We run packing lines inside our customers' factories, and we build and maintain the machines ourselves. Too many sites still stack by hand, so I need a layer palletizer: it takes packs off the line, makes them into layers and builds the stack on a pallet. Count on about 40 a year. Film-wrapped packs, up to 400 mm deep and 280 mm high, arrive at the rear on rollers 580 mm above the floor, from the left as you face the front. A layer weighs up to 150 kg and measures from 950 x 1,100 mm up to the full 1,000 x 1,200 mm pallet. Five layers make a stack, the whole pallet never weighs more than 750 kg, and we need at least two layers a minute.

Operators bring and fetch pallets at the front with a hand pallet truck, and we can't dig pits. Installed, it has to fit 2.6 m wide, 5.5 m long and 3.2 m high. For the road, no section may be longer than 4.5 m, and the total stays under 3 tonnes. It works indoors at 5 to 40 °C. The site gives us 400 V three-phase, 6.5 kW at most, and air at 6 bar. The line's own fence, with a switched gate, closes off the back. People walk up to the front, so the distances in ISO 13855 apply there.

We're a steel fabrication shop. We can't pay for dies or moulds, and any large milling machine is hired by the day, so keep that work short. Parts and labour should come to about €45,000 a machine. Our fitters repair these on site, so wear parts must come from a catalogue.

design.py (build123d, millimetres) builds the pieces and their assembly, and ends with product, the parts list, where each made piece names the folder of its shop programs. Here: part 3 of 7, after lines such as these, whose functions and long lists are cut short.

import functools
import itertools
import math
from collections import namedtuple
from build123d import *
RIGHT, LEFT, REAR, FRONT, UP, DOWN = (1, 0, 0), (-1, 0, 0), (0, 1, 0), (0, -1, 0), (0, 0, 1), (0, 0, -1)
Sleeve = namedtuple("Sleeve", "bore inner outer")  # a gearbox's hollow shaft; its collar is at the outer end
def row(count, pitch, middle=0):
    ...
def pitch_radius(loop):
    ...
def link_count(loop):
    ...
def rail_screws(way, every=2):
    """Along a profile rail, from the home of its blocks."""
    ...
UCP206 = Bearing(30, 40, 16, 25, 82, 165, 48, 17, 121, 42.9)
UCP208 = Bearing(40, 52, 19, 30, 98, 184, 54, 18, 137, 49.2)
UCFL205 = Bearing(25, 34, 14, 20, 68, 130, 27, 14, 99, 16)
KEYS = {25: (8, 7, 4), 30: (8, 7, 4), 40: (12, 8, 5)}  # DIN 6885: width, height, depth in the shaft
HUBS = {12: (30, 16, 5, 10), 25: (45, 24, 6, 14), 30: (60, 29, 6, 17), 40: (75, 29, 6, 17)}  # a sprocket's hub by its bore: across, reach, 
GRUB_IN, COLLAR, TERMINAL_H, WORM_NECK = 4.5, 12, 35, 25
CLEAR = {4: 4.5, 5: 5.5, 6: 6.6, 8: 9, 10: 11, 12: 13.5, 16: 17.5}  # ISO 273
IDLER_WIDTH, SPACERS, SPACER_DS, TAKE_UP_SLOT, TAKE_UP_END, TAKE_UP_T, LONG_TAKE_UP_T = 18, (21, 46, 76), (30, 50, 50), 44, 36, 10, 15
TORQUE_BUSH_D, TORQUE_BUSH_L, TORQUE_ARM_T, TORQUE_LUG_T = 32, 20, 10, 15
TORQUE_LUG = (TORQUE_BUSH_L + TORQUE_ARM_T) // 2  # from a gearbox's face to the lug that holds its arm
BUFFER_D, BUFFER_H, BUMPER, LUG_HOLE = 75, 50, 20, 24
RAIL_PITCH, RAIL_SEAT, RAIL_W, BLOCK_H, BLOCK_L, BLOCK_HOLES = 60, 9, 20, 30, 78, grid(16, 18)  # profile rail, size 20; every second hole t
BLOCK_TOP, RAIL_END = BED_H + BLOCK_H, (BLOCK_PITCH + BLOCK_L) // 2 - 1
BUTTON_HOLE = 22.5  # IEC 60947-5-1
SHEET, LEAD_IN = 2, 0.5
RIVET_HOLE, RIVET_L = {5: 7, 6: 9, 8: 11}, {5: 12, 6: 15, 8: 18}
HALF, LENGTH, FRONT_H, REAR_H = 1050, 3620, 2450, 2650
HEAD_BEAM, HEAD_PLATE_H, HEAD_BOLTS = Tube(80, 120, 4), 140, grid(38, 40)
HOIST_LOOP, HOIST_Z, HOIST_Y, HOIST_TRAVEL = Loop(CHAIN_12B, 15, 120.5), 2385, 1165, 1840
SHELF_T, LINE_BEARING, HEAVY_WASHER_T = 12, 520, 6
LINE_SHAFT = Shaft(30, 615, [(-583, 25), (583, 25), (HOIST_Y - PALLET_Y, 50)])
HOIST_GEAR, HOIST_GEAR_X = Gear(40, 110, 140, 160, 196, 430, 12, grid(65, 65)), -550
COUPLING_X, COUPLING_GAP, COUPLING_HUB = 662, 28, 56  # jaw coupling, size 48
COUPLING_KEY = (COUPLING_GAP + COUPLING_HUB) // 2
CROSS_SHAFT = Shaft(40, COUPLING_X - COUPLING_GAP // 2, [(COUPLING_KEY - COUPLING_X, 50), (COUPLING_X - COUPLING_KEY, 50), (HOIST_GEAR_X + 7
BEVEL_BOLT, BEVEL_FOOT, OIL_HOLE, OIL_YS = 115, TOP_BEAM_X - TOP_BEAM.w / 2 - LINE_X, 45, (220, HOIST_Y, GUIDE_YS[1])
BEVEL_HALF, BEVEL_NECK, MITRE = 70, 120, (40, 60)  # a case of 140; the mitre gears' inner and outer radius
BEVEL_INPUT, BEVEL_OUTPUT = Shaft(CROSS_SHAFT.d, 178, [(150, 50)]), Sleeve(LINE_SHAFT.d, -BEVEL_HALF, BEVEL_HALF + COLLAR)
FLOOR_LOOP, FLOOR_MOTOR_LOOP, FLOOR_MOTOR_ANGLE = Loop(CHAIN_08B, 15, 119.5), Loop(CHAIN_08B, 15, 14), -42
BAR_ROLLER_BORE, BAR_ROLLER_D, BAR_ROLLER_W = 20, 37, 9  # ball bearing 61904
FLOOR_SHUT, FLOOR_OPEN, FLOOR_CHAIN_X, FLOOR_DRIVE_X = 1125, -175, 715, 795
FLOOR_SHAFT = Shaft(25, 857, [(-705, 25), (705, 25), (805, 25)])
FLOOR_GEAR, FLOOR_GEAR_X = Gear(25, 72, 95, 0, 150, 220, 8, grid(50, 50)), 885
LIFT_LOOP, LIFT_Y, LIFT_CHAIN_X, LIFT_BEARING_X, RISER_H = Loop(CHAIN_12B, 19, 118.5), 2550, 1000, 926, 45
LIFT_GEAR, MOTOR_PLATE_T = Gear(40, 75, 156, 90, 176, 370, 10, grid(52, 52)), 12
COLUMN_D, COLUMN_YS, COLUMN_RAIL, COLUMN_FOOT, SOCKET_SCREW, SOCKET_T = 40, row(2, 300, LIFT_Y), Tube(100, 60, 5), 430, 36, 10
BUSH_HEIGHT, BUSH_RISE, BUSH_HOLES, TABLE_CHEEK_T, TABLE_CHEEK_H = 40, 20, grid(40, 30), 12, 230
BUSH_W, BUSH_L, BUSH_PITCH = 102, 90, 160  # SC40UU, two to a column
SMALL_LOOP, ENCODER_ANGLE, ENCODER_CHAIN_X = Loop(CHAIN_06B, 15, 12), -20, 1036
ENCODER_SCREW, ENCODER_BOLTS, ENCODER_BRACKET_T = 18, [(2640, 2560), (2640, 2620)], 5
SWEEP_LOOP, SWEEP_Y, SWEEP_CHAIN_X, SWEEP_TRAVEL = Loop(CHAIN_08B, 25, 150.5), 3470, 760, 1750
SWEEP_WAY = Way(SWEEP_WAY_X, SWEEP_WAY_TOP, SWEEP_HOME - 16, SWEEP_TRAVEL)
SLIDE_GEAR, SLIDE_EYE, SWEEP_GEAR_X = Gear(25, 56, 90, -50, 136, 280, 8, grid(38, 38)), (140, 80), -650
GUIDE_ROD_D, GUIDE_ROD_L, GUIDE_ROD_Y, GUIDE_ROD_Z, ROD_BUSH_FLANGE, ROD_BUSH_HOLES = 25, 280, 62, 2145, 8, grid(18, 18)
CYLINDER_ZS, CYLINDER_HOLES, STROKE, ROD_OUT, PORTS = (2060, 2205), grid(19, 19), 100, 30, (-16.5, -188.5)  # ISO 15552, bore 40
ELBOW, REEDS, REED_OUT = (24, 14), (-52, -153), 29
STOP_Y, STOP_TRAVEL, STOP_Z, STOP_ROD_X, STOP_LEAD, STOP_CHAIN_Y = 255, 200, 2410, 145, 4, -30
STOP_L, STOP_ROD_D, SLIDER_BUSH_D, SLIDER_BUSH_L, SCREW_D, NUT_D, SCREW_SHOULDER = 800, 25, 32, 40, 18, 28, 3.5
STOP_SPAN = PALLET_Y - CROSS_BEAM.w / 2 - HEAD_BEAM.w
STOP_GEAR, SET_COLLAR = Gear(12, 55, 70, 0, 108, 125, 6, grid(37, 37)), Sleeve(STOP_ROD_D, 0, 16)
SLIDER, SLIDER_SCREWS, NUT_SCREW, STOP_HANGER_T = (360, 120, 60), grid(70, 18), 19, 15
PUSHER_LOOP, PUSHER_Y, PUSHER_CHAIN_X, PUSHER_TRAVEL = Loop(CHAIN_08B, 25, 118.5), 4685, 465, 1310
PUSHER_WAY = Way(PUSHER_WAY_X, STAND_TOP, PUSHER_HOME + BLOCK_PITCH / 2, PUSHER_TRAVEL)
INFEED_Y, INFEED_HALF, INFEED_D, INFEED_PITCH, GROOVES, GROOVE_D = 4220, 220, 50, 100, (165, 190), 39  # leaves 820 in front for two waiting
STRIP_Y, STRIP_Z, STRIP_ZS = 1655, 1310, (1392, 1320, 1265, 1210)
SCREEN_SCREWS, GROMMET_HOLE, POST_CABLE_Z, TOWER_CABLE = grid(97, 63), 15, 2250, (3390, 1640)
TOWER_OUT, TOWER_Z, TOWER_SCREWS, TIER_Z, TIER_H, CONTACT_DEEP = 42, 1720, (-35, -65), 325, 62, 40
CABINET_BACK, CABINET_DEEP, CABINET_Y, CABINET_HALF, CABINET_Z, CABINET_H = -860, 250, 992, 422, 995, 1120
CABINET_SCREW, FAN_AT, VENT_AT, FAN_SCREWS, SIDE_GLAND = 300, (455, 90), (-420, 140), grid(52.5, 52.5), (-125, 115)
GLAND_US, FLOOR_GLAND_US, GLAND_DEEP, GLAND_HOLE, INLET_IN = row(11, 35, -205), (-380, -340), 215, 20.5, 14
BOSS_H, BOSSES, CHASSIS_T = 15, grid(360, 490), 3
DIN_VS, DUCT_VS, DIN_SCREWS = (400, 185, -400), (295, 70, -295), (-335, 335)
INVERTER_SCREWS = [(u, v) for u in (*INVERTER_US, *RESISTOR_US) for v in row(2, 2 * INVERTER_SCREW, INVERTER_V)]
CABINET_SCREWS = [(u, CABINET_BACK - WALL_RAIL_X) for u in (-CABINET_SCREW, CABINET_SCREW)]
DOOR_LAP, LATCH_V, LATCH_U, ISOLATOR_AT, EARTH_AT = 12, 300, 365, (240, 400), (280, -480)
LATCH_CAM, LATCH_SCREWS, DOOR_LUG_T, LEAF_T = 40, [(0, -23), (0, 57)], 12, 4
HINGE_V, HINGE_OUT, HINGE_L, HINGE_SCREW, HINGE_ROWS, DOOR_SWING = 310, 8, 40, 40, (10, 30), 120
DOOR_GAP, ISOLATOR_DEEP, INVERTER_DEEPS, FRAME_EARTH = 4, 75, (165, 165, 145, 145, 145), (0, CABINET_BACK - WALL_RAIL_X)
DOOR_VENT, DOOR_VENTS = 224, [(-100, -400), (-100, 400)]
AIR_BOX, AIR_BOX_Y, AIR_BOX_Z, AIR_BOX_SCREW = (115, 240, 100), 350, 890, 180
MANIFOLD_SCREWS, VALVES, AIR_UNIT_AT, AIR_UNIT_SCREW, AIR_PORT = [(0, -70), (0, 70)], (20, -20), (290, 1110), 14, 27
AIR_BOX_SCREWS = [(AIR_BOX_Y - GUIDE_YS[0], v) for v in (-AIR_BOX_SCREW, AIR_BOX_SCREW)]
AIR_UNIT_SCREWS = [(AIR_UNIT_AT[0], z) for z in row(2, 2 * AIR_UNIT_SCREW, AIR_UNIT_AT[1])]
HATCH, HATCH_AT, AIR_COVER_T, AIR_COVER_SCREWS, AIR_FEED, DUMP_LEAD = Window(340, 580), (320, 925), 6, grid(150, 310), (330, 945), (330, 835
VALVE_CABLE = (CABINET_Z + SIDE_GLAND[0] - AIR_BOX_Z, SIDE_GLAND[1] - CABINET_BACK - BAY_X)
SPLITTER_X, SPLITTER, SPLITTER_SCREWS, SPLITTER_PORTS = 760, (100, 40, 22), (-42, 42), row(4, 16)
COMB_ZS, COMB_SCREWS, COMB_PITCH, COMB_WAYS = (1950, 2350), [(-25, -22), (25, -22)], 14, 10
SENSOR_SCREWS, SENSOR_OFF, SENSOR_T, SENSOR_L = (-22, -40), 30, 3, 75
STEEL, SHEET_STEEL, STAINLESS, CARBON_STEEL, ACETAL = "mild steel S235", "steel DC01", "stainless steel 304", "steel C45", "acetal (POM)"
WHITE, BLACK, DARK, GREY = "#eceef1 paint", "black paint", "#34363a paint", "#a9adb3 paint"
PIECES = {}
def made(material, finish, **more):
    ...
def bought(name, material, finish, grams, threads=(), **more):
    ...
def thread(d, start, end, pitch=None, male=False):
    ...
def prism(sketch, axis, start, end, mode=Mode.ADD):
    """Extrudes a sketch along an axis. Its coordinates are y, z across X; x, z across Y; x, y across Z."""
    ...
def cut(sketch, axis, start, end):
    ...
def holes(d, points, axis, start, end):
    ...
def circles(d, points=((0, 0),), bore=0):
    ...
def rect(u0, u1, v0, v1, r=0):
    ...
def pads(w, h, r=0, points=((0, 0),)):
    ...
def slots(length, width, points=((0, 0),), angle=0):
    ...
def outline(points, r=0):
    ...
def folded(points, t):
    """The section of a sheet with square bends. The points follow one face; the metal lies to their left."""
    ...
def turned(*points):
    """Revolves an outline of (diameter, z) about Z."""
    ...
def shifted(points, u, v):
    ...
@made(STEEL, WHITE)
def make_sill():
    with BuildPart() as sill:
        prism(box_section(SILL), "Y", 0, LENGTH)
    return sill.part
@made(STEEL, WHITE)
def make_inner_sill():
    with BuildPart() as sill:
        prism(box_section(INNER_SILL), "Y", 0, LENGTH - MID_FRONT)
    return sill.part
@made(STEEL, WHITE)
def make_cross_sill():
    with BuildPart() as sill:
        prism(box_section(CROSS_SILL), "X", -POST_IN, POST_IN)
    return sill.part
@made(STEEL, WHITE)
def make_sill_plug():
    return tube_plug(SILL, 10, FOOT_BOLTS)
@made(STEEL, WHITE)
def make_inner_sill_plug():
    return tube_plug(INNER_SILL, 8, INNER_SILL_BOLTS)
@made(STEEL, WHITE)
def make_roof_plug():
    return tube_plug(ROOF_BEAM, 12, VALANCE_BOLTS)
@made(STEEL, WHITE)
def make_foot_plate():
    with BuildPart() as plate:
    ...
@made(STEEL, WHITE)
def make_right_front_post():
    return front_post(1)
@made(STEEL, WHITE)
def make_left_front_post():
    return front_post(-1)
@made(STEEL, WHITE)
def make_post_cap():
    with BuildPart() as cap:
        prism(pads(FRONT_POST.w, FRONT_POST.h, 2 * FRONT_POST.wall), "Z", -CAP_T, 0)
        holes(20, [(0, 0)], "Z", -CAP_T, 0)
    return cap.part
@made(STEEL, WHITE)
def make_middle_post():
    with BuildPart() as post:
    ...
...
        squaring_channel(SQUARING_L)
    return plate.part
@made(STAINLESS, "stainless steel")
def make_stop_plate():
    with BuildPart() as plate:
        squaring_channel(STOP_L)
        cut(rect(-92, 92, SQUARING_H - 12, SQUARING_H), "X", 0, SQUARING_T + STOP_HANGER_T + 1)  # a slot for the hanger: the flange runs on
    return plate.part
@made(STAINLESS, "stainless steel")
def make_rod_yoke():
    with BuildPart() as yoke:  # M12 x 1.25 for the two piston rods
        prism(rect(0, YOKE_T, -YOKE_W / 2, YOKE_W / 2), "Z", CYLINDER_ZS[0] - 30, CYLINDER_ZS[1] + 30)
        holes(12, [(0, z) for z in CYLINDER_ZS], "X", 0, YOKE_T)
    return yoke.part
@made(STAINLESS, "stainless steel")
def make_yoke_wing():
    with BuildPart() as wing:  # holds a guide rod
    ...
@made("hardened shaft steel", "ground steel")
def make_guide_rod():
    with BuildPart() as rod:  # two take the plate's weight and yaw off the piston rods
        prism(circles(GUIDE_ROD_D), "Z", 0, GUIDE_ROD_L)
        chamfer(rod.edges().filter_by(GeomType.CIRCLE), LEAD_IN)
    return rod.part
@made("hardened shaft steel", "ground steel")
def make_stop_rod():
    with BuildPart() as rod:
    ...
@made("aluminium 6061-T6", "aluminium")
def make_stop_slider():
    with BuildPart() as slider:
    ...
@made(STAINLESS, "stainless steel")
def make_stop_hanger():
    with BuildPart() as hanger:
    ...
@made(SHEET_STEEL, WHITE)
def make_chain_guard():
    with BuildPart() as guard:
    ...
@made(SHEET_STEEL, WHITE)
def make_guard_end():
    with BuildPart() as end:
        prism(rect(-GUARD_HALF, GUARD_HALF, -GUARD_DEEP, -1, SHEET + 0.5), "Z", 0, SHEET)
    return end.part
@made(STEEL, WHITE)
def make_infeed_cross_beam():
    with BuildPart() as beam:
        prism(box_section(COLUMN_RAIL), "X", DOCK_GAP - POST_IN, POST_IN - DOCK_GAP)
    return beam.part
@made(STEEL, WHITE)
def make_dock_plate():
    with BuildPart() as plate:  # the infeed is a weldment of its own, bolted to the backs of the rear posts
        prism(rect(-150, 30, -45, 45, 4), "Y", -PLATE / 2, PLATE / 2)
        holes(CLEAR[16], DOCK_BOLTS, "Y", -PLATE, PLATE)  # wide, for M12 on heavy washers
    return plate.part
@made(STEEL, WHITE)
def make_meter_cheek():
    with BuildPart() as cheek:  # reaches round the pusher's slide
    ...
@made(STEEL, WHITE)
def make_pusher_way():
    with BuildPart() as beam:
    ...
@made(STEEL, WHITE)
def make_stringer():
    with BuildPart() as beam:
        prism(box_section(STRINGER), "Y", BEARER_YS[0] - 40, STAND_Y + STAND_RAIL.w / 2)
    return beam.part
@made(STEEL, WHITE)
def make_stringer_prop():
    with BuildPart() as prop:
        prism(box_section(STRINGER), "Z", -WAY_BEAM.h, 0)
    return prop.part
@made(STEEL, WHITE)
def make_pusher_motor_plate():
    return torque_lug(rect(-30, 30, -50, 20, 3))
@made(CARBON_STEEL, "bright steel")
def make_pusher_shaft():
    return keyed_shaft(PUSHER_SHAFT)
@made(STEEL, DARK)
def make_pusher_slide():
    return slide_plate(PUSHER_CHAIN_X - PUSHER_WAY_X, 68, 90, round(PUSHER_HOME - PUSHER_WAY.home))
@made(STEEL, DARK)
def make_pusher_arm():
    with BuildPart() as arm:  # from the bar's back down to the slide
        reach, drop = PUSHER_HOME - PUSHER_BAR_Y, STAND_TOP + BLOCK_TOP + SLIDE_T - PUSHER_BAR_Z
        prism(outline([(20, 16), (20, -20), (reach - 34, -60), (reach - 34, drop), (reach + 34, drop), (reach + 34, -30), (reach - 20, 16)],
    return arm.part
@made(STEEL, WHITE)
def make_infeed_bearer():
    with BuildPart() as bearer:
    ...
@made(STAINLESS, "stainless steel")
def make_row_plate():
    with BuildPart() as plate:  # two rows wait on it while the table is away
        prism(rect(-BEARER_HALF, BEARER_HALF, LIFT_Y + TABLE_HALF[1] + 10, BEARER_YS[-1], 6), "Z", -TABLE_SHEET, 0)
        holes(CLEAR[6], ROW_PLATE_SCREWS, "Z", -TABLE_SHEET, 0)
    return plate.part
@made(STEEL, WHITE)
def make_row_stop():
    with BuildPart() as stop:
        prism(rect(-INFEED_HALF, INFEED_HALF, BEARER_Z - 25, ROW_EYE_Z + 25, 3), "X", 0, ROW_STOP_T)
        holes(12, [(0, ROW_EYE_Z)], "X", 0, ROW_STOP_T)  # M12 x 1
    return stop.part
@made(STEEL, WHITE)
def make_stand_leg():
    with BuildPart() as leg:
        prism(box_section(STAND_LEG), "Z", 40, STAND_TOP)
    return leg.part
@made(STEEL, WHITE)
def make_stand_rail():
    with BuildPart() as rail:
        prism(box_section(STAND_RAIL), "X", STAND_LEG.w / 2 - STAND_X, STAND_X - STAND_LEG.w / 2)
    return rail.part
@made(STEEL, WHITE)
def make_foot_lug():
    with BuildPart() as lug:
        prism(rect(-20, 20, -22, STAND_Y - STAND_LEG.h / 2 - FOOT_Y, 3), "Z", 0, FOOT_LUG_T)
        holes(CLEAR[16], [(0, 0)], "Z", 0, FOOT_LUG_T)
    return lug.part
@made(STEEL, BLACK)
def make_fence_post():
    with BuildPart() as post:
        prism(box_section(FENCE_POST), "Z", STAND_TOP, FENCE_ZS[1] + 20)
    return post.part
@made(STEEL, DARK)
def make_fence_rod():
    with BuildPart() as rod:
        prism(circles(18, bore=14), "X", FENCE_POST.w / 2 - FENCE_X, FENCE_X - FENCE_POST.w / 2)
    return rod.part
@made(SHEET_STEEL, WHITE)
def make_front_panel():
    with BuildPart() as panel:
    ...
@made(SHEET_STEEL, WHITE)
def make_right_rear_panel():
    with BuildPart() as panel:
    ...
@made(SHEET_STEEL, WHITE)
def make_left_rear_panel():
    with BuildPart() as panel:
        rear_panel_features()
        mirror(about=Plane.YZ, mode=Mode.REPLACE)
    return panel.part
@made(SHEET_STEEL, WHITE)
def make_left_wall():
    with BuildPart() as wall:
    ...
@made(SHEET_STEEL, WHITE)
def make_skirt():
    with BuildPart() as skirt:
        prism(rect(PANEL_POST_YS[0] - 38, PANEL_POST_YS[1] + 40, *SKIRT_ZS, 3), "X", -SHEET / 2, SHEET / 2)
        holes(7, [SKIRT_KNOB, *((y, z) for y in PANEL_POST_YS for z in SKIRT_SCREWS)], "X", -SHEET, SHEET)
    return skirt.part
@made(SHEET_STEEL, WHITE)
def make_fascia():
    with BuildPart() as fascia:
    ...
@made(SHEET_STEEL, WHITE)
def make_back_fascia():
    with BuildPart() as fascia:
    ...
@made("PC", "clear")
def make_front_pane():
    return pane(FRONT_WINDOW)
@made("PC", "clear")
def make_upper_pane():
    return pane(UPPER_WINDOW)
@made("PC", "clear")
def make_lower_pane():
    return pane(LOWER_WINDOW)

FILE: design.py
@made("PC", "clear")
def make_air_cover():
    with BuildPart() as cover:  # shuts the hatch beside the hoist, and carries the air unit on its outside
        prism(pads(HATCH.length + 30, HATCH.height + 70, 10, [HATCH_AT]), "X", -AIR_COVER_T, 0)
        holes(7, [*shifted(AIR_COVER_SCREWS, *HATCH_AT), *AIR_UNIT_SCREWS, DUMP_LEAD], "X", -AIR_COVER_T, 0)
        holes(10, [AIR_FEED], "X", -AIR_COVER_T, 0)
    return cover.part


@made(SHEET_STEEL, BLACK)
def make_control_strip():
    with BuildPart() as strip:
        prism(pads(118, 290, 6), "X", 0, SHEET)
        holes(BUTTON_HOLE, [(0, z - STRIP_Z) for z in STRIP_ZS], "X", 0, SHEET)
    return strip.part


@made(STEEL, WHITE)
def make_tower_bracket():
    with BuildPart() as bracket:
        prism(folded([(TOWER_OUT + 22, 0), (0, 0), (0, -80)], 3), "Y", -22, 22)
        holes(CLEAR[6], [(0, v) for v in TOWER_SCREWS], "X", 0, 3)
        holes(CLEAR[16], [(TOWER_OUT, 0)], "Z", -3, 0)
    return bracket.part


# ======== Cabinet: its back lies on z = 0, and y is up
@made(SHEET_STEEL, WHITE)
def make_cabinet_shell():
    with BuildPart() as shell:
        prism(folded([(-CABINET_HALF, CABINET_DEEP), (-CABINET_HALF, 0), (CABINET_HALF, 0), (CABINET_HALF, CABINET_DEEP)], SHEET), "Y", SHEET - CABINET_H / 2, CABINET_H / 2 - SHEET)
        for middle, span in ((FAN_AT, (0, CABINET_HALF)), (VENT_AT, (-CABINET_HALF, 0))):
            holes(112, [middle], "X", *span)
            holes(CLEAR[4], shifted(FAN_SCREWS, *middle), "X", *span)
        holes(GLAND_HOLE, [SIDE_GLAND], "X", 0, CABINET_HALF)
        holes(RIVET_HOLE[5], [(v - z, CABINET_DEEP + DOOR_GAP + SHEET - HINGE_OUT - HINGE_SCREW) for v in (-HINGE_V, HINGE_V) for z in HINGE_ROWS], "X", -CABINET_HALF, 0)
    return shell.part


def cabinet_end(glands, bolts):
    with BuildPart() as end:
        prism(rect(-CABINET_HALF, CABINET_HALF, 0, CABINET_DEEP, SHEET), "Y", 0, SHEET)
        holes(CLEAR[8], bolts, "Y", 0, SHEET)
        holes(GLAND_HOLE, [(u, GLAND_DEEP) for u in glands], "Y", 0, SHEET)
    return end.part


@made(SHEET_STEEL, WHITE)
def make_cabinet_roof():
    return cabinet_end(GLAND_US, CABINET_SCREWS)


@made(SHEET_STEEL, WHITE)
def make_cabinet_floor():
    return cabinet_end([*FLOOR_GLAND_US, ISOLATOR_AT[0]], [*CABINET_SCREWS, FRAME_EARTH])


@made(SHEET_STEEL, WHITE)
def make_cabinet_door():
    with BuildPart() as door:  # laps over the shell
        u, v = CABINET_HALF + DOOR_LAP, CABINET_H / 2 + DOOR_LAP
        prism(folded([(u, -14), (u, SHEET), (-u, SHEET), (-u, -14)], SHEET), "Y", 2 * SHEET - v, v - 2 * SHEET)
        prism(folded([(v, -14), (v, SHEET), (-v, SHEET), (-v, -14)], SHEET), "X", 2 * SHEET - u, u - 2 * SHEET)
        for side in (-1, 1):
            cut(pads(BUTTON_HOLE, LATCH_CAM + 14, 2, [(LATCH_U, side * LATCH_V + LATCH_CAM / 2 - 4.5)]), "Z", 0, SHEET)  # the latch's cam passes here
            holes(RIVET_HOLE[5], shifted(LATCH_SCREWS, LATCH_U, side * LATCH_V), "Z", 0, SHEET)
            holes(RIVET_HOLE[5], [(HINGE_SCREW - HINGE_OUT - u, side * HINGE_V + z) for z in HINGE_ROWS], "Z", 0, SHEET)
        holes(BUTTON_HOLE, [ISOLATOR_AT], "Z", 0, SHEET)
        cut(pads(DOOR_VENT, DOOR_VENT, 2, DOOR_VENTS), "Z", 0, SHEET)
    return door.part


@made(STEEL, WHITE)
def make_door_lug():
    with BuildPart() as lug:  # the door shuts on it, and a latch's cam turns behind it
        prism(rect(LATCH_CAM / 2, CABINET_HALF - SHEET - LATCH_U, -35, 35, 2), "Z", -DOOR_LUG_T, 0)
    return lug.part


@made(STEEL, WHITE)
def make_chassis_boss():
    with BuildPart() as boss:
        prism(circles(25), "Z", 0, BOSS_H)
        holes(6, [(0, 0)], "Z", 0, BOSS_H)
    return boss.part


@made("galvanised steel DX51D", "zinc steel")
def make_chassis_plate():
    with BuildPart() as plate:
        prism(pads(760, 1030, 5), "Z", -CHASSIS_T, 0)
        holes(CLEAR[6], BOSSES, "Z", -CHASSIS_T, 0)
        holes(RIVET_HOLE[5], [(u, v) for u in DIN_SCREWS for v in DIN_VS + DUCT_VS], "Z", -CHASSIS_T, 0)
        holes(RIVET_HOLE[5], INVERTER_SCREWS, "Z", -CHASSIS_T, 0)
        holes(RIVET_HOLE[6], [EARTH_AT], "Z", -CHASSIS_T, 0)
    return plate.part


@made(SHEET_STEEL, WHITE)
def make_air_box():
    with BuildPart() as box:  # open to the outside
        u, v, deep = AIR_BOX
        prism(folded([(-u, deep), (-u, 0), (u, 0), (u, deep)], SHEET), "Y", 2 * SHEET - v, v - 2 * SHEET)
        prism(folded([(-v, deep), (-v, 0), (v, 0), (v, deep)], SHEET), "X", 2 * SHEET - u, u - 2 * SHEET)
        holes(7, [*MANIFOLD_SCREWS, *AIR_BOX_SCREWS], "Z", 0, SHEET)
        holes(GROMMET_HOLE, [VALVE_CABLE], "X", -u, 0)
    return box.part


@made(STEEL, BLACK)
def make_sensor_bracket():
    with BuildPart() as bracket:
        prism(folded([(-50, 0), (0, 0), (0, SENSOR_OFF + 16)], SENSOR_T), "Y", -14, 14)
        holes(CLEAR[4], [(u, 0) for u in SENSOR_SCREWS], "Z", 0, SENSOR_T)
        holes(12, [(0, SENSOR_OFF)], "X", -SENSOR_T, 0)  # M12 x 1
    return bracket.part


# ======== Standard parts
HEXAGON = {5: (8, 3.5, 4.7), 6: (10, 4, 5.2), 8: (13, 5.3, 6.8), 10: (16, 6.4, 8.4), 12: (18, 7.5, 10.8), 16: (24, 10, 14.8)}  # flats, head, nut
CAP_HEAD, BUTTON_HEAD, WASHER = {4: 7, 5: 8.5, 6: 10, 8: 13, 10: 16}, {4: (7.6, 2.2), 5: (9.5, 2.75), 6: (10.5, 3.3), 8: (14, 4.4)}, {8: (8.4, 16, 1.6), 10: (10.5, 20, 2), 12: (13, 24, 2.5), 16: (17, 30, 3)}
KINDS = {"ISO4017": "Bolt", "ISO4762": "Cap screw", "ISO7380": "Button screw", "ISO4026": "Set screw", "ISO4032": "Nut", "ISO7089": "Washer"}


def hexagon(flats):
    with BuildSketch() as sketch:
        RegularPolygon(flats / 2, 6, major_radius=False)
    return sketch.sketch


def make_fastener(norm, d, length=0):
    with BuildPart() as part:
        if length:
            turned((0, -length), (d - 1.2, -length), (d, 0.6 - length), (d, 0), (0, 0))
        if norm == "ISO4017":
            prism(hexagon(HEXAGON[d][0]), "Z", 0, HEXAGON[d][1])
        elif norm == "ISO4762":
            prism(circles(CAP_HEAD[d]), "Z", 0, d)
            cut(hexagon(0.8 * d), "Z", d / 2, d)
        elif norm == "ISO7380":
            across, high = BUTTON_HEAD[d]
            turned((0, 0), (across, 0), (across, 0.3 * high), (d, high), (0, high))
            cut(hexagon(0.62 * d), "Z", 0.4 * high, high)
        elif norm == "ISO4026":
            cut(hexagon(d / 2), "Z", -d / 2, 0)
        elif norm == "ISO4032":
            prism(hexagon(HEXAGON[d][0]), "Z", 0, HEXAGON[d][2])
            holes(d, [(0, 0)], "Z", 0, d)
        else:
            prism(circles(WASHER[d][1], bore=WASHER[d][0]), "Z", 0, WASHER[d][2])
    return part.part

def stocked(title, make, *sizes, **entry):
    piece = functools.cache(functools.partial(make, *sizes))
    piece.title, PIECES[title] = title, entry
    return piece


@functools.cache
def standard(name):
    norm, size = name.split()
    return stocked(f"{KINDS[norm]} {size}", make_fastener, norm, *map(int, size[1:].split("x")), bought=name)


def make_rivet_nut(d):
    with BuildPart() as nut:  # without its countersunk rim and the bead that setting throws up behind the wall
        length = RIVET_L[d]
        turned((d, -length), (RIVET_HOLE[d], -length), (RIVET_HOLE[d], 0), (d + 1, 0), (d + 1, 1.4 * d - length), (d, 1.4 * d - length))
    return nut.part


@functools.cache
def rivet_nut(d):
    return stocked(f"Rivet nut M{d}", make_rivet_nut, d, bought=f"blind rivet nut M{d}, knurled, countersunk, zinc-plated steel", material="steel", finish="zinc steel", grams={5: 1.4, 6: 3.5, 8: 5.5}[d],
                   threads=[thread(d, (0, 0, 1.4 * d - RIVET_L[d]), (0, 0, -RIVET_L[d]))])


def make_shims(d, thick):
    with BuildPart() as pack:  # drawn as one
        prism(circles(3 * d, bore=CLEAR[d]), "Z", -thick, 0)
    return pack.part


@functools.cache
def shims(d, thick):
    return stocked(f"Shims M{d}", make_shims, d, thick, bought=f"pack of shim rings {CLEAR[d]} x {3 * d}, each 0.5 thick", material="steel", finish="zinc steel", grams=round(0.048 * d * d * thick))


def make_key(d, length):
    width, height, _ = KEYS[d]
    with BuildPart() as key:
        prism(slots(length, width, angle=90), "X", 0, height)
    return key.part


@functools.cache
def key(d, length):
    width, height, _ = KEYS[d]
    return stocked(f"Key {width}x{height}x{length}", make_key, d, length, bought=f"round-ended shaft key {width} x {height} x {length}, key steel", material=CARBON_STEEL, finish="steel", grams=round(width * height * length * 0.0074))


def key_top(d):
    return d / 2 + KEYS[d][1] - KEYS[d][2]


def hub_bore(d, start, end):
    holes(d, [(0, 0)], "Z", start, end)
    if d in KEYS:
        cut(rect(0, key_top(d) + 0.3, -KEYS[d][0] / 2, KEYS[d][0] / 2), "Z", start, end)


# ======== Chains and sprockets. A gap between teeth, the keyway and the set screw all lie toward +x
def toothed_disc(loop):
    radius, seat = pitch_radius(loop), 0.515 * loop.chain.roller
    with BuildSketch() as disc:
        Circle(radius + 0.22 * loop.chain.pitch)
        with PolarLocations(radius, loop.teeth):
            Circle(seat, mode=Mode.SUBTRACT)
            Polygon((-0.5 * seat, -0.85 * seat), (seat, -1.55 * seat), (seat, 1.55 * seat), (-0.5 * seat, 0.85 * seat), align=None, mode=Mode.SUBTRACT)
    return disc.sketch


def sprocket(loop, bore):
    hub, reach, screw, place = HUBS[bore]
    with BuildPart() as wheel:
        prism(toothed_disc(loop), "Z", -loop.chain.tooth / 2, loop.chain.tooth / 2)
        prism(circles(hub), "Z", 0, reach)
        hub_bore(bore, -reach, reach)
        holes(screw, [(0, place)], "X", 0, hub)
    return wheel.part


def bought_sprocket(size, loop, bore, grams):
    hub, _, screw, place = HUBS[bore]
    return bought(f"sprocket {size}-1, {loop.teeth} hardened teeth, finished bore {bore} with set screw", CARBON_STEEL, "blackened steel", grams, [thread(screw, (hub / 2, 0, place), (bore / 2, 0, place))])


@bought_sprocket("12B", HOIST_LOOP, 30, 900)
def make_hoist_sprocket():
    return sprocket(HOIST_LOOP, 30)


@bought_sprocket("12B", LIFT_LOOP, 40, 1400)
def make_lift_sprocket():
    return sprocket(LIFT_LOOP, 40)


@bought_sprocket("08B", FLOOR_LOOP, 25, 300)
def make_floor_sprocket():
    return sprocket(FLOOR_LOOP, 25)


@bought_sprocket("08B", SWEEP_LOOP, 25, 600)
def make_slide_sprocket():
    return sprocket(SWEEP_LOOP, 25)


@bought_sprocket("06B", SMALL_LOOP, 12, 110)
def make_small_sprocket():
    return sprocket(SMALL_LOOP, 12)


def ring_with_race(d, start, end, middle=0, play=0, mode=Mode.ADD):
    prism(circles(d + 2 * play), "Z", start - play, end + play, mode)
    prism(circles(d + 6 + 2 * play), "Z", middle - 3 - play, middle + 3 + play, mode)


def idler(loop):
    with BuildPart() as wheel:
        prism(toothed_disc(loop), "Z", -loop.chain.tooth / 2, loop.chain.tooth / 2)
        prism(circles(42), "Z", -6.5, 6.5)
        ring_with_race(25, -IDLER_WIDTH / 2, IDLER_WIDTH / 2, play=0.1, mode=Mode.SUBTRACT)
    return wheel.part


def idler_ring():
    with BuildPart() as ring:
        ring_with_race(25, -IDLER_WIDTH / 2, IDLER_WIDTH / 2)
        holes(16.2, [(0, 0)], "Z", -IDLER_WIDTH, IDLER_WIDTH)
    return ring.part


def bought_idler(size, loop, grams):
    return bought(f"idler sprocket {size}-1, {loop.teeth} teeth, with sealed ball bearing for an M16 bolt", "steel", "blackened steel", grams)


@bought_idler("12B", HOIST_LOOP, 440)
def make_hoist_idler():
    return idler(HOIST_LOOP)


@bought_idler("12B", HOIST_LOOP, 45)
def make_hoist_idler_ring():
    return idler_ring()


@bought_idler("12B", LIFT_LOOP, 760)
def make_lift_idler():
    return idler(LIFT_LOOP)


@bought_idler("12B", LIFT_LOOP, 45)
def make_lift_idler_ring():
    return idler_ring()


@bought_idler("08B", FLOOR_LOOP, 150)
def make_floor_idler():
    return idler(FLOOR_LOOP)


@bought_idler("08B", FLOOR_LOOP, 45)
def make_floor_idler_ring():
    return idler_ring()


@bought_idler("08B", SWEEP_LOOP, 420)
def make_slide_idler():
    return idler(SWEEP_LOOP)


@bought_idler("08B", SWEEP_LOOP, 45)
def make_slide_idler_ring():
    return idler_ring()


def roller_chain(loop):
    """A closed loop: the driving sprocket at the origin, the other toward +x, the working strand on the +y side."""
    chain, radius, links = loop.chain, pitch_radius(loop), link_count(loop)
    pins = []
    for k in range(links):
        half, step = divmod(k, links / 2)
        pin = Vector(min(step, loop.span) - loop.span / 2, 0) * chain.pitch + Vector(0, radius).rotate(Axis.Z, -max(step - loop.span, 0) * 360 / loop.teeth)
        pins.append(pin.rotate(Axis.Z, 180 * half) + Vector(loop.span * chain.pitch / 2, 0))
    edges = []
    for side in (1, -1):
        beside = lambda a, b, height: (b - a).normalized().rotate(Axis.Z, 90 * side) * (height / 2)
        waists = [(pins[k - 1] + pins[k]) / 2 + beside(pins[k - 1], pins[k], chain.waist - 1) for k in range(links)]
        edges.append(Wire([Edge.make_three_point_arc(waists[k - 1], pins[k - 1] + beside(pins[k - 2], pins[k], chain.plate), waists[k]) for k in range(links)]))
    plates = Solid.extrude(Face(edges[0], [edges[1]]), (0, 0, (chain.width - chain.inside) / 2))
    rollers = [Solid.make_cylinder(chain.roller / 2, chain.inside, Plane((pin.X, pin.Y, -chain.inside / 2))) for pin in pins]
    return Part([(Pos(Z=-chain.width / 2) * plates).fuse(Pos(Z=chain.inside / 2) * plates, *rollers).solid()])  # all plates of a side as one band


def bought_chain(size, loop, grams_a_link, finish="blackened steel"):
    links = link_count(loop)
    return bought(f"roller chain {size}-1, simplex, {links} pitches, with {'offset' if links % 2 else 'connecting'} link", "steel", finish, round(links * grams_a_link))


@bought_chain("12B", HOIST_LOOP, 23)
def make_hoist_chain():
    return roller_chain(HOIST_LOOP)


@bought_chain("12B", LIFT_LOOP, 23, "dark steel")
def make_lift_chain():
    return roller_chain(LIFT_LOOP)


@bought_chain("08B", FLOOR_LOOP, 9, "dark steel")
def make_floor_chain():
    return roller_chain(FLOOR_LOOP)


@bought_chain("08B", FLOOR_MOTOR_LOOP, 9)
def make_floor_motor_chain():
    return roller_chain(FLOOR_MOTOR_LOOP)


@bought_chain("08B", SWEEP_LOOP, 9)
def make_sweep_chain():
    return roller_chain(SWEEP_LOOP)


@bought_chain("08B", PUSHER_LOOP, 9)
def make_pusher_chain():
    return roller_chain(PUSHER_LOOP)


@bought_chain("06B", SMALL_LOOP, 4)
def make_small_chain():
    return roller_chain(SMALL_LOOP)


# ======== Bearings and guides. Shafts lie along z, a pillow block's foot toward -x
def pillow_block(size):
    with BuildPart() as housing:
        prism(pads(size.length, size.width, 14), "X", -size.height, size.foot - size.height)
        prism(circles(size.hub), "Z", -size.inner, size.inner)
        prism(outline([(-size.height, -0.56 * size.hub), (0, -size.hub / 2), (0, size.hub / 2), (-size.height, 0.56 * size.hub)]), "Z", -size.inner, size.inner)
        prism(circles(6), "X", 0, size.hub / 2 + 8)  # grease nipple
        ring_with_race(size.ring, -size.inner, size.outer, play=0.1, mode=Mode.SUBTRACT)
        cut(slots(21, 17, [(y, 0) for y in row(2, size.bolts)]), "X", -size.height, 0)
    return housing.part


def bearing_insert(size):
    with BuildPart() as ring:
        ring_with_race(size.ring, -size.inner, size.outer)
        holes(size.bore, [(0, 0)], "Z", -size.inner, size.outer)
        holes(6, [(0, size.outer - GRUB_IN)], "X", -size.ring, 0)
    return ring.part


def bought_insert(name, size, grams):
    place = size.outer - GRUB_IN
    return bought(name, "bearing steel 100Cr6", "bright steel", grams, [thread(6, (-size.ring / 2, 0, place), (-size.bore / 2, 0, place))])


SMALL_BLOCK, LARGE_BLOCK = "ball bearing in a cast pillow block, size 206, bore 30, 19.5 kN", "ball bearing in a cast pillow block, size 208, bore 40, 29 kN"
FLANGE_UNIT = "ball bearing in a cast two-bolt flange, size 205, bore 25, 14 kN"


@bought(SMALL_BLOCK, "cast iron", DARK, 1150)
def make_hoist_pillow_block():
    return pillow_block(UCP206)


@bought_insert(SMALL_BLOCK, UCP206, 140)
def make_hoist_bearing_ring():
    return bearing_insert(UCP206)


@bought(LARGE_BLOCK, "cast iron", DARK, 1720)
def make_lift_pillow_block():
    return pillow_block(UCP208)


@bought_insert(LARGE_BLOCK, UCP208, 280)
def make_lift_bearing_ring():
    return bearing_insert(UCP208)


@bought(FLANGE_UNIT, "cast iron", DARK, 540)
def make_flange_bearing():
    size = UCFL205
    with BuildPart() as housing:
        tip, side = size.length / 2, size.hub / 2
        prism(outline([(-tip, -14), (0, -side), (tip, -14), (tip, 14), (0, side), (-tip, 14)], 12), "Z", -size.height, size.foot - size.height)
        prism(circles(size.hub - 4), "Z", -size.height, size.width - size.height)
        ring_with_race(size.ring, -size.height, size.outer, play=0.1, mode=Mode.SUBTRACT)
        holes(16, [(x, 0) for x in row(2, size.bolts)], "Z", -size.height, 0)  # M12 on washers leaves room to line the shaft up
    return housing.part


@bought_insert(FLANGE_UNIT, UCFL205, 90)
def make_flange_bearing_ring():
    return bearing_insert(UCFL205)


@bought("ball bearing 61904-2RS, 20 x 37 x 9, sealed", "bearing steel 100Cr6", "bright steel", 38)
def make_bar_roller():
    with BuildPart() as roller:  # its rings, balls and seals are drawn as one
        prism(circles(BAR_ROLLER_D, bore=BAR_ROLLER_BORE), "Z", 0, BAR_ROLLER_W)
    return roller.part


def rail_section(play):
    half = RAIL_W / 2 + play
    right = [(half, 0), (half, 8), (half - 2.7, 10), (half - 2.7, 12), (half, 14), (half, 17.5 + play)]
    return outline(right + [(-x, z) for x, z in reversed(right)])


def profile_rail(way):
    with BuildPart() as rail:
        prism(rail_section(0), "Y", -way.travel - RAIL_END, RAIL_END)
        holes(6, rail_screws(way, 1), "Z", 0, BLOCK_H)
        holes(9.5, rail_screws(way, 1), "Z", RAIL_SEAT, BLOCK_H)
    return rail.part


def rail_block():
    with BuildPart() as block:
        prism(rect(-22, 22, 4.6, BLOCK_H), "Y", -25, 25)
        prism(rect(-21, 21, 4.6, BLOCK_H - 1), "Y", -BLOCK_L / 2, BLOCK_L / 2)  # end caps with wipers
        cut(rail_section(0.1), "Y", -BLOCK_L, BLOCK_L)
        holes(5, BLOCK_HOLES, "Z", BLOCK_H - 6, BLOCK_H)
    return block.part


SWEEP_GUIDE, PUSHER_GUIDE = (f"profile rail and carriage 20, two carriages of 17.7 kN, {travel + 2 * RAIL_END} long" for travel in (SWEEP_TRAVEL, PUSHER_TRAVEL))
BLOCK_THREADS = [thread(5, (*p, BLOCK_H), (*p, BLOCK_H - 6)) for p in BLOCK_HOLES]


@bought(SWEEP_GUIDE, "bearing steel", "ground steel", 4250)
def make_sweep_rail():
    return profile_rail(SWEEP_WAY)


@bought(SWEEP_GUIDE, "bearing steel", "ground steel", 300, BLOCK_THREADS)
def make_sweep_block():
    return rail_block()


@bought(PUSHER_GUIDE, "bearing steel", "ground steel", 3280)
def make_pusher_rail():
    return profile_rail(PUSHER_WAY)


@bought(PUSHER_GUIDE, "bearing steel", "ground steel", 300, BLOCK_THREADS)
def make_pusher_block():
    return rail_block()


@bought("linear ball bush in housing SC40UU, shaft 40, sealed", "aluminium", "aluminium", 2000, [thread(10, (-BUSH_HEIGHT, *p), (25 - BUSH_HEIGHT, *p)) for p in BUSH_HOLES])
def make_ball_bush():
    with BuildPart() as bush:
        half = BUSH_W / 2
        prism(outline([(-BUSH_HEIGHT, -half), (22, -half), (38, -30), (38, 30), (22, half), (-BUSH_HEIGHT, half)]), "Z", -BUSH_L / 2, BUSH_L / 2)
        holes(COLUMN_D + 0.1, [(0, 0)], "Z", -BUSH_L, BUSH_L)
        holes(10, BUSH_HOLES, "X", -BUSH_HEIGHT, 25 - BUSH_HEIGHT)
    return bush.part


@bought("long linear ball bush with square flange LMK25LUU, shaft 25, sealed", "bearing steel", "bright steel", 540)
def make_rod_bush():
    with BuildPart() as bush:
        prism(pads(50, 50, 5), "Z", 0, ROD_BUSH_FLANGE)
        prism(circles(40), "Z", 0, 112)
        holes(GUIDE_ROD_D + 0.1, [(0, 0)], "Z", 0, 112)
        holes(CLEAR[5], ROD_BUSH_HOLES, "Z", 0, ROD_BUSH_FLANGE)
    return bush.part

@bought("sintered bronze bush 25 x 32 x 40", "sintered bronze", "bronze", 85)
def make_slider_bush():
    with BuildPart() as bush:
        prism(circles(SLIDER_BUSH_D + 0.04, bore=STOP_ROD_D + 0.08), "Z", -SLIDER_BUSH_L, 0)
    return bush.part


@bought("torque arm bush 12 x 32 x 20, elastomer bonded between two steel sleeves, 3 kN", "steel", "black rubber", 55)
def make_torque_bush():
    with BuildPart() as bush:  # sleeves and rubber are drawn as one
        prism(circles(TORQUE_BUSH_D + 0.04), "Z", 2 - TORQUE_LUG, TORQUE_BUSH_L - TORQUE_LUG - 2)
        prism(circles(20), "Z", -TORQUE_LUG, TORQUE_BUSH_L - TORQUE_LUG)
        holes(12.2, [(0, 0)], "Z", -TORQUE_LUG, TORQUE_BUSH_L)
    return bush.part


@bought("flexible jaw coupling size 48, 525 N m, both hubs bored 40 with keyway and set screw", "cast iron", "blackened steel", 4900,
        [thread(6, (42.5, 0, z), (CROSS_SHAFT.d / 2, 0, z)) for z in (-COUPLING_KEY, COUPLING_KEY)])
def make_jaw_coupling():
    with BuildPart() as coupling:  # takes 0.35 of offset and 1 degree; its two hubs and their elastic spider are drawn as one
        gap, end = COUPLING_GAP / 2, COUPLING_GAP / 2 + COUPLING_HUB
        prism(circles(85), "Z", -end, end)
        prism(circles(105), "Z", -gap - 20, gap + 20)
        for z in (-gap, gap - 3):
            cut(circles(105, bore=95), "Z", z, z + 3)
        hub_bore(CROSS_SHAFT.d, -end, -gap)
        hub_bore(CROSS_SHAFT.d, gap, end)
        holes(6, [(0, -COUPLING_KEY), (0, COUPLING_KEY)], "X", 0, end)
    return coupling.part


@bought("sintered bronze flanged bush 12 x 18 x 8, flange 24 x 3", "sintered bronze", "bronze", 12)
def make_screw_bush():
    with BuildPart() as bush:
        turned((12.06, -5), (18.04, -5), (18.04, 0), (24, 0), (24, 3), (12.06, 3))
    return bush.part


@bought("set collar 25 x 40 x 16, DIN 705", "steel", "zinc steel", 90, [thread(6, (-20, 0, SET_COLLAR.outer - GRUB_IN), (-STOP_ROD_D / 2, 0, SET_COLLAR.outer - GRUB_IN))])
def make_set_collar():
    with BuildPart() as collar:
        prism(circles(40, bore=SET_COLLAR.bore), "Z", SET_COLLAR.inner, SET_COLLAR.outer)
        holes(6, [(0, SET_COLLAR.outer - GRUB_IN)], "X", -20, 0)
    return collar.part


LEAD_SCREW = "lead screw set Tr18 x 4, machined ends, with flanged bronze nut"


@bought(LEAD_SCREW, CARBON_STEEL, "steel", 1350)
def make_lead_screw():
    with BuildPart() as screw:
        prism(circles(12), "Z", STOP_CHAIN_Y - HUBS[12][1] - HEAD_BEAM.w, STOP_SPAN + 10)
        prism(circles(SCREW_D), "Z", SCREW_SHOULDER - HEAD_BEAM.w, STOP_SPAN - SCREW_SHOULDER)
    return screw.part


@bought(LEAD_SCREW, "bronze", "bronze", 190)
def make_lead_nut():
    with BuildPart() as nut:
        turned((SCREW_D + 0.2, -10), (48, -10), (48, 0), (NUT_D - 0.1, 0), (NUT_D - 0.1, 30), (SCREW_D + 0.2, 30))
        holes(CLEAR[5], [(-NUT_SCREW, 0), (NUT_SCREW, 0)], "Z", -10, 0)
    return nut.part


# ======== Gearmotors: the output along z, the mounting face on z = 0
def motor(d, length, box_way):
    """A finned motor along z, with its terminal box, and the cowl over fan, brake and encoder."""
    with BuildPart() as body:
        with BuildSketch():
            Circle(0.44 * d)
            with PolarLocations(0.45 * d, 20):
                Rectangle(0.09 * d, 3)
        extrude(amount=0.6 * length)
        prism(circles(0.96 * d), "Z", 0, 12)
        prism(circles(d), "Z", 0.6 * length, length)
        fillet(body.edges().group_by(Axis.Z)[-1], 0.08 * d)
        cut(pads(0.55 * d, 0.04 * d, 0, [(0, v) for v in row(7, 0.085 * d)]), "Z", length - 3, length)  # air inlet
        with Locations(Rot(Z=box_way) * Pos(0.5 * d + 8, 0, 0.3 * length)):
            Box(2 * TERMINAL_H - 16, 0.5 * d, 0.4 * length)
    return body.part


def gear_threads(gear):
    return [thread(gear.screw, (*p, 0), (*p, 2 * gear.screw)) for p in gear.holes]


def gear_mount(gear):
    holes(gear.screw, gear.holes, "Z", 0, 2 * gear.screw)


def worm_gearmotor(gear):
    with BuildPart() as case:
        middle = gear.width / 2
        prism(pads(2 * gear.half, 2 * gear.half, 18), "Z", 0, gear.width)
        prism(pads(0.8 * gear.width, 0.8 * gear.width, 14, [(gear.offset, middle)]), "X", -gear.half, gear.half + WORM_NECK)
        add(Plane((gear.half + WORM_NECK, gear.offset, middle), x_dir=UP, z_dir=RIGHT) * motor(gear.motor, gear.motor_length, 0))
        sleeve_room(sleeve_of(gear))
        gear_mount(gear)
    return case.part


def inline_gearmotor(gear, box_way):
    with BuildPart() as case:
        prism(pads(2 * gear.half, 2 * gear.half, 0.4 * gear.half), "Z", 0, gear.width)
        add(Pos(Z=gear.width) * motor(gear.motor, gear.motor_length, box_way))
        ring_with_race(gear.bore, 0, 40, 20, 0.1, Mode.SUBTRACT)
        gear_mount(gear)
    return case.part


def sleeve_of(gear):
    return Sleeve(gear.bore, 1, gear.width + COLLAR)


def sleeve_room(size):
    ring_with_race(size.bore + 15, size.inner - 1, size.outer, (size.inner + size.outer - COLLAR) / 2, 0.1, Mode.SUBTRACT)


def mitre_gear():
    inner, outer = MITRE
    turned((0, inner), (2 * inner - 0.2, inner), (2 * outer - 0.2, outer), (0, outer))  # as its pitch cone


def hollow_output(size, bevel=False):
    with BuildPart() as sleeve:
        ring_with_race(size.bore + 15, size.inner, size.outer, (size.inner + size.outer - COLLAR) / 2)
        if bevel:
            mitre_gear()
        hub_bore(size.bore, size.inner, size.outer)
        holes(6, [(0, size.outer - GRUB_IN)], "X", -size.bore, 0)
    return sleeve.part


def bought_sleeve(name, size, grams):
    place = size.outer - GRUB_IN
    return bought(name, "steel", "steel", grams, [thread(6, (-(size.bore + 15) / 2, 0, place), (-size.bore / 2, 0, place))])


HOIST_DRIVE = "brake gear motor 3 kW 400 V 6.5 A with absolute encoder, parallel-shaft reducer 28:1, 51 rpm, 530 N m, hollow shaft 40"
LIFT_DRIVE = "brake gear motor 1.5 kW 400 V 3.5 A, worm reducer 30:1, 47 rpm, 230 N m, hollow shaft 40"
SLIDE_DRIVE = "brake gear motor 0.55 kW 400 V 1.5 A with encoder, worm reducer 20:1, 70 rpm, 60 N m, hollow shaft 25"
FLOOR_DRIVE = "brake gear motor 0.75 kW 400 V 1.9 A with encoder, helical reducer 11:1, 127 rpm, 54 N m, shaft 25"
STOP_DRIVE = "gear motor 0.12 kW 400 V 0.45 A with multi-turn absolute encoder, helical reducer 5:1, 270 rpm, 4 N m, shaft 12"
BEVEL_BOX = "spiral bevel gearbox 1:1, size 140, 360 N m rated, 540 peak, input shaft 40, hollow output 30"


@bought(HOIST_DRIVE, "cast iron", DARK, 58000, gear_threads(HOIST_GEAR))
def make_hoist_gearmotor():
    gear = HOIST_GEAR
    with BuildPart() as case:
        prism(rect(-gear.half, gear.offset + gear.half, -gear.half, gear.half, 60), "Z", 0, gear.width)
        add(Pos(gear.offset, 0, gear.width) * motor(gear.motor, gear.motor_length, 90))
        sleeve_room(sleeve_of(gear))
        gear_mount(gear)
    return case.part


@bought_sleeve(HOIST_DRIVE, sleeve_of(HOIST_GEAR), 1300)
def make_hoist_output():
    return hollow_output(sleeve_of(HOIST_GEAR))


@bought(LIFT_DRIVE, "aluminium", DARK, 30000, gear_threads(LIFT_GEAR))
def make_lift_gearmotor():
    return worm_gearmotor(LIFT_GEAR)


@bought_sleeve(LIFT_DRIVE, sleeve_of(LIFT_GEAR), 1400)
def make_lift_output():
    return hollow_output(sleeve_of(LIFT_GEAR))


@bought(SLIDE_DRIVE, "aluminium", DARK, 12000, gear_threads(SLIDE_GEAR))
def make_slide_gearmotor():
    return worm_gearmotor(SLIDE_GEAR)


@bought_sleeve(SLIDE_DRIVE, sleeve_of(SLIDE_GEAR), 600)
def make_slide_output():
    return hollow_output(sleeve_of(SLIDE_GEAR))


@bought(FLOOR_DRIVE, "aluminium", DARK, 16000, gear_threads(FLOOR_GEAR))
def make_floor_gearmotor():
    return inline_gearmotor(FLOOR_GEAR, 0)


@bought(FLOOR_DRIVE, "steel", "steel", 520)
def make_floor_output():
    with BuildPart() as shaft:
        width, _, depth = KEYS[FLOOR_GEAR.bore]
        place, length = FLOOR_SHAFT.keys[-1]
        ring_with_race(FLOOR_GEAR.bore, FLOOR_DRIVE_X - 5 - FLOOR_GEAR_X, 40, 20)
        cut(slots(length, width, [(0, place - FLOOR_GEAR_X)], 90), "X", FLOOR_GEAR.bore / 2 - depth, FLOOR_GEAR.bore)
    return shaft.part


@bought(STOP_DRIVE, "aluminium", "#8b8f95 paint", 4600, gear_threads(STOP_GEAR))
def make_stop_gearmotor():
    return inline_gearmotor(STOP_GEAR, 180)


@bought(STOP_DRIVE, "steel", "steel", 80)
def make_stop_output():
    with BuildPart() as shaft:
        ring_with_race(STOP_GEAR.bore, STOP_CHAIN_Y - HUBS[12][1], 40, 20)
    return shaft.part


@bought(BEVEL_BOX, "cast iron", DARK, 12500, [thread(12, (x, 0, BEVEL_FOOT), (x, 0, BEVEL_FOOT - 20)) for x in (-BEVEL_BOLT, BEVEL_BOLT)])
def make_bevel_gearbox():
    with BuildPart() as case:  # the input along z, the output along x
        room = MITRE[1] + 0.1
        prism(pads(2 * BEVEL_HALF, 2 * BEVEL_HALF, 12), "Z", -BEVEL_HALF, BEVEL_HALF)
        prism(pads(2 * BEVEL_BOLT + 36, 70, 12), "Z", BEVEL_FOOT - 20, BEVEL_FOOT)
        prism(circles(104), "Z", -BEVEL_NECK, -BEVEL_HALF)
        holes(12, [(-BEVEL_BOLT, 0), (BEVEL_BOLT, 0)], "Z", 0, BEVEL_FOOT)
        ring_with_race(BEVEL_INPUT.d, -BEVEL_NECK, 0, -(BEVEL_HALF + BEVEL_NECK) / 2, 0.1, Mode.SUBTRACT)
        holes(LINE_SHAFT.d + 15.2, [(0, 0)], "X", -BEVEL_HALF, BEVEL_HALF)
        cut(pads(2 * room, 2 * room + 4), "Z", -room, room + 1)
    return case.part


@bought(BEVEL_BOX, "steel", "steel", 2400)
def make_bevel_input():
    with BuildPart() as shaft:
        (width, _, depth), (place, length) = KEYS[BEVEL_INPUT.d], BEVEL_INPUT.keys[0]
        ring_with_race(BEVEL_INPUT.d, MITRE[0], BEVEL_INPUT.half, (BEVEL_HALF + BEVEL_NECK) / 2)
        mitre_gear()
        cut(slots(length, width, [(0, place)], 90), "X", BEVEL_INPUT.d / 2 - depth, BEVEL_INPUT.d)
    return shaft.part


@bought_sleeve(BEVEL_BOX, BEVEL_OUTPUT, 2000)
def make_bevel_output():
    return hollow_output(BEVEL_OUTPUT, bevel=True)


SHAFT_ENCODER = "multi-turn absolute encoder with cam limit switches, 24 V, shaft 12"


@bought(SHAFT_ENCODER, "aluminium", "#5d6166 paint", 420, [thread(4, (x, 0, 0), (x, 0, 9)) for x in (-ENCODER_SCREW, ENCODER_SCREW)])
def make_encoder():
    with BuildPart() as case:
        turned((0, 0), (50, 0), (50, 75), (42, 75), (42, 115), (0, 115))
        ring_with_race(12, 0, 20, 10, 0.1, Mode.SUBTRACT)
        holes(4, [(-ENCODER_SCREW, 0), (ENCODER_SCREW, 0)], "Z", 0, 9)
    return case.part


@bought(SHAFT_ENCODER, "steel", "steel", 50)
def make_encoder_shaft():
    with BuildPart() as shaft:
        ring_with_race(12, -38, 20, 10)
    return shaft.part


# ======== Infeed rollers
def roller_shell():
    with BuildPart() as shell:
        prism(circles(INFEED_D), "Z", 5 - INFEED_HALF, INFEED_HALF - 5)
        for z in GROOVES:
            cut(circles(INFEED_D, bore=GROOVE_D), "Z", z - 3, z + 3)
        ring_with_race(14, -INFEED_HALF, INFEED_HALF, play=0.1, mode=Mode.SUBTRACT)
    return shell.part


def roller_axle():
    with BuildPart() as axle:
        ring_with_race(14, -INFEED_HALF, INFEED_HALF)
        holes(8, [(0, 0)], "Z", -INFEED_HALF, 16 - INFEED_HALF)
        holes(8, [(0, 0)], "Z", INFEED_HALF - 16, INFEED_HALF)
    return axle.part


PLAIN_ROLLER, MOTOR_ROLLER = "conveyor roller 50 x 430 on ball bearings, two grooves", "drum gear motor 24 V 50 W, 1.7 N m, 210 rpm, as a conveyor roller 50 x 430 with built-in driver, two grooves"
AXLE_THREADS = [thread(8, (0, 0, end * INFEED_HALF), (0, 0, end * (INFEED_HALF - 16))) for end in (-1, 1)]


@bought(PLAIN_ROLLER, "steel", "zinc steel", 850)
def make_infeed_roller():
    return roller_shell()


@bought(PLAIN_ROLLER, "steel", "steel", 500, AXLE_THREADS)
def make_infeed_axle():
    return roller_axle()


@bought(MOTOR_ROLLER, "steel", "zinc steel", 1850)
def make_motor_roller():
    return roller_shell()


@bought(MOTOR_ROLLER, "steel", "steel", 500, AXLE_THREADS)
def make_motor_roller_stator():
    return roller_axle()


@bought("round belt 5 mm, polyurethane, endless, 320 long", "rubber", "green plastic", 8, flexible=True)
def make_round_belt():
    with BuildPart() as belt:
        prism(slots(INFEED_PITCH + GROOVE_D + 10, GROOVE_D + 10, [(INFEED_PITCH / 2, 0)]), "Z", -2.5, 2.5)
        cut(slots(INFEED_PITCH + GROOVE_D, GROOVE_D, [(INFEED_PITCH / 2, 0)]), "Z", -2.5, 2.5)
        chamfer(belt.edges().filter_by(Plane.XY), 1.5)
    return belt.part


# ======== Air
AIR_CYLINDER = "ISO air cylinder 40 x 100, magnetic piston and two reed sensors, 754 N at 6 bar"


@bought(AIR_CYLINDER, "aluminium", "anodised aluminium", 755, [thread(6, (*p, 0), (*p, -16)) for p in CYLINDER_HOLES] + [thread(13.16, (27, 0, z), (17, 0, z), 1.337) for z in PORTS])
def make_air_cylinder():
    with BuildPart() as body:
        prism(pads(50, 50, 9), "Z", -205, 0)
        prism(pads(54, 54, 5), "Z", -33, 0)
        prism(pads(54, 54, 5), "Z", -205, -172)
        prism(circles(35), "Z", -209, 21)
        prism(pads(6, 24, 0, [(0, z) for z in REEDS]), "X", -REED_OUT, 0)
        holes(40, [(0, 0)], "Z", -172, -33)
        holes(16.2, [(0, 0)], "Z", -33, 21)
        holes(6, CYLINDER_HOLES, "Z", -16, 0)
        holes(6, CYLINDER_HOLES, "Z", -205, -189)
        holes(13.16, [(0, z) for z in PORTS], "X", 17, 27)  # G1/4
    return body.part


@bought(AIR_CYLINDER, "chromed steel C45", "chrome", 365, [thread(12, (0, 0, ROD_OUT), (0, 0, ROD_OUT + 24), 1.25, male=True)])
def make_piston_rod():
    with BuildPart() as rod:
        crown = -33.1 - STROKE
        turned((0, -171.9), (39.8, -171.9), (39.8, crown), (16, crown), (16, ROD_OUT), (12, ROD_OUT), (12, ROD_OUT + 23), (10, ROD_OUT + 24), (0, ROD_OUT + 24))
    return rod.part


@bought("push-in elbow with one-way throttle G1/4, 8 mm tube, 10 bar", "brass", "black plastic", 30, [thread(13.16, (0, 0, 0), (0, 0, -8), 1.337, male=True)])
def make_air_elbow():
    with BuildPart() as elbow:
        turned((0, -8), (13.16, -8), (13.16, 0), (17, 0), (17, 22), (0, 22))
        prism(circles(14, [(0, ELBOW[1])]), "X", 0, ELBOW[0])
        holes(8, [(0, ELBOW[1])], "X", 0, ELBOW[0])
        holes(6, [(0, 0)], "Z", -8, ELBOW[1])
    return elbow.part


@bought("air unit G1/2: lockable shut-off, 24 V dump valve, filter-regulator with gauge, 10 bar", "aluminium", BLACK, 900, [thread(6, (x, 0, 0), (x, 0, 12)) for x in (-AIR_UNIT_SCREW, AIR_UNIT_SCREW)])
def make_air_unit():
    with BuildPart() as unit:  # x is up
        prism(pads(50, 70, 5), "Z", 0, 54)
        prism(circles(44, [(0, 29)]), "X", -125, 0)  # bowl
        prism(circles(36, [(0, 29)]), "X", 0, 70)  # knob
        prism(circles(12, [(0, 29)]), "X", -140, 0)  # drain
        prism(circles(40), "Z", 54, 72)  # gauge
        holes(20.96, [(0, AIR_PORT)], "Y", 21, 35)  # G1/2, for the shop's air at 6 bar
        holes(8, [(0, AIR_PORT)], "Y", -35, -20)  # push-in outlet
        holes(6, [(-AIR_UNIT_SCREW, 0), (AIR_UNIT_SCREW, 0)], "Z", 0, 12)
    return unit.part


@bought("manifold with two pneumatic solenoid valves 5/2, G1/4, 24 V 3 W, and two sensor inputs", "aluminium", "anodised aluminium", 700, [thread(6, (*p, 0), (*p, 12)) for p in MANIFOLD_SCREWS])
def make_valve_manifold():
    with BuildPart() as block:
        prism(pads(70, 160, 3), "Z", 0, 28)
        prism(pads(110, 24, 2, [(0, v) for v in VALVES]), "Z", 28, 62)
        holes(6, MANIFOLD_SCREWS, "Z", 0, 12)
    return block.part


@bought("air distributor block, two lines with two outlets each, push-in 8 mm, 10 bar", "aluminium", BLACK, 190)
def make_air_splitter():
    with BuildPart() as block:
        prism(pads(*SPLITTER[:2], 3), "Z", 0, SPLITTER[2])
        holes(8, [(u, 0) for u in SPLITTER_PORTS], "Z", 6, SPLITTER[2])
        holes(CLEAR[5], [(u, 0) for u in SPLITTER_SCREWS], "Z", 0, SPLITTER[2])
    return block.part


# ======== Fittings
@bought("push-in cable sleeve for a 15 hole, cable to 9", "rubber", "black rubber", 2)
def make_grommet():
    with BuildPart() as grommet:
        turned((9, 2), (22, 2), (22, 0), (GROMMET_HOLE, 0), (GROMMET_HOLE, -6), (13, -7), (11, -7), (9, -2))
    return grommet.part


@bought("cable comb, 10 ways to 13 mm", "PA6", "black plastic", 70)
def make_cable_comb():
    with BuildPart() as comb:
        lane = GLAND_DEEP - CABINET_BACK - HALF
        prism(outline([(-32, 0), (8, 0), (8, lane + 10), (-8, lane + 10), (-8, 5), (-32, 5)]), "X", -75, 75)
        holes(13, [(u, lane) for u in row(COMB_WAYS, COMB_PITCH)], "Y", -8, 8)
        holes(CLEAR[6], COMB_SCREWS, "Z", 0, 5)
    return comb.part


@bought("forged lifting eye bolt M20 x 30, 1200 kg, zinc-plated", "steel", "zinc steel", 450, [thread(20, (0, 0, 0), (0, 0, -30), male=True)])
def make_eye_bolt():
    with BuildPart() as eye:
        turned((0, -30), (20, -30), (20, 0), (40, 0), (40, 6), (24, 14), (0, 14))
        with Locations(Location((0, 0, 37), (0, 90, 0))):
            Torus(28, 8)
    return eye.part


@bought("rubber buffer 75 x 50, one stud M12, cut to 12", "rubber NR", "black rubber", 330, [thread(12, (0, 0, 0), (0, 0, -12), male=True)])
def make_buffer():
    with BuildPart() as buffer:
        turned((0, -12), (12, -12), (12, 0), (BUFFER_D, 0), (BUFFER_D, BUFFER_H - 3), (BUFFER_D - 6, BUFFER_H), (0, BUFFER_H))
    return buffer.part


@bought("rubber buffer 20 x 20, one stud M6, cut to 10", "rubber NR", "black rubber", 14, [thread(6, (0, 0, 0), (0, 0, -10), male=True)])
def make_bumper():
    with BuildPart() as buffer:
        turned((0, -10), (6, -10), (6, 0), (BUMPER, 0), (BUMPER, BUMPER), (0, BUMPER))
    return buffer.part


@bought("heavy washer 13 x 30 x 6, DIN 7349", "steel", "zinc steel", 27)
def make_heavy_washer():
    with BuildPart() as washer:  # bridges the slot in a pillow block's foot
        prism(circles(30, bore=13), "Z", 0, HEAVY_WASHER_T)
    return washer.part


@bought("heavy washer 17 x 40 x 6, DIN 7349", "steel", "zinc steel", 48)
def make_idler_washer():
    with BuildPart() as washer:  # bridges a take-up slot
        prism(circles(40, bore=17), "Z", 0, HEAVY_WASHER_T)
    return washer.part


def hole_plug():
    with BuildPart() as plug:
        turned((0, 2), (50, 2), (50, 0), (44.9, 0), (44.9, -4.1), (45.9, -4.6), (44, -12), (42.6, -12), (42.6, 0.5), (0, 0.5))
    return plug.part


@bought("snap-in hole plug 45 for a wall of 4", "PA6", "black plastic", 5)
def make_hole_plug():
    return hole_plug()


@bought("white snap-in hole plug 45 for a wall of 4", "PA6", "white plastic", 5)
def make_white_plug():
    return hole_plug()


@bought("screw-in cable tie mount with M5 stud", "PA6", "black plastic", 5, [thread(5, (0, 0, 0), (0, 0, -8), male=True)])
def make_tie_mount():
    with BuildPart() as mount:
        turned((0, -8), (5, -8), (5, 0), (14, 0), (14, 22), (10, 24), (0, 24))
        cut(rect(-3, 3, 15, 18), "Y", -7, 7)
    return mount.part


@bought("levelling foot M16 x 550, base 44, 800 kg", "steel", "blackened steel", 850, [thread(16, (0, 0, 14), (0, 0, 564), male=True)])
def make_levelling_foot():
    with BuildPart() as foot:
        turned((0, 0), (44, 0), (44, 8), (16, 14), (16, 564), (0, 564))
    return foot.part


@bought("knob 30 with stud M6 x 12", "steel", "zinc steel", 30, [thread(6, (0, 0, 0), (0, 0, -12), male=True)])
def make_skirt_knob():
    with BuildPart() as knob:
        turned((0, -12), (6, -12), (6, 0), (14, 0), (14, 14), (30, 18), (30, 26), (0, 26))
    return knob.part


@bought("detent pin 12 x 130 with head, hardened", "steel", "zinc steel", 140)
def make_service_pin():
    with BuildPart() as pin:
        turned((0, -130), (10, -130), (12, -127), (12, 0), (24, 0), (24, 10), (0, 10))
    return pin.part
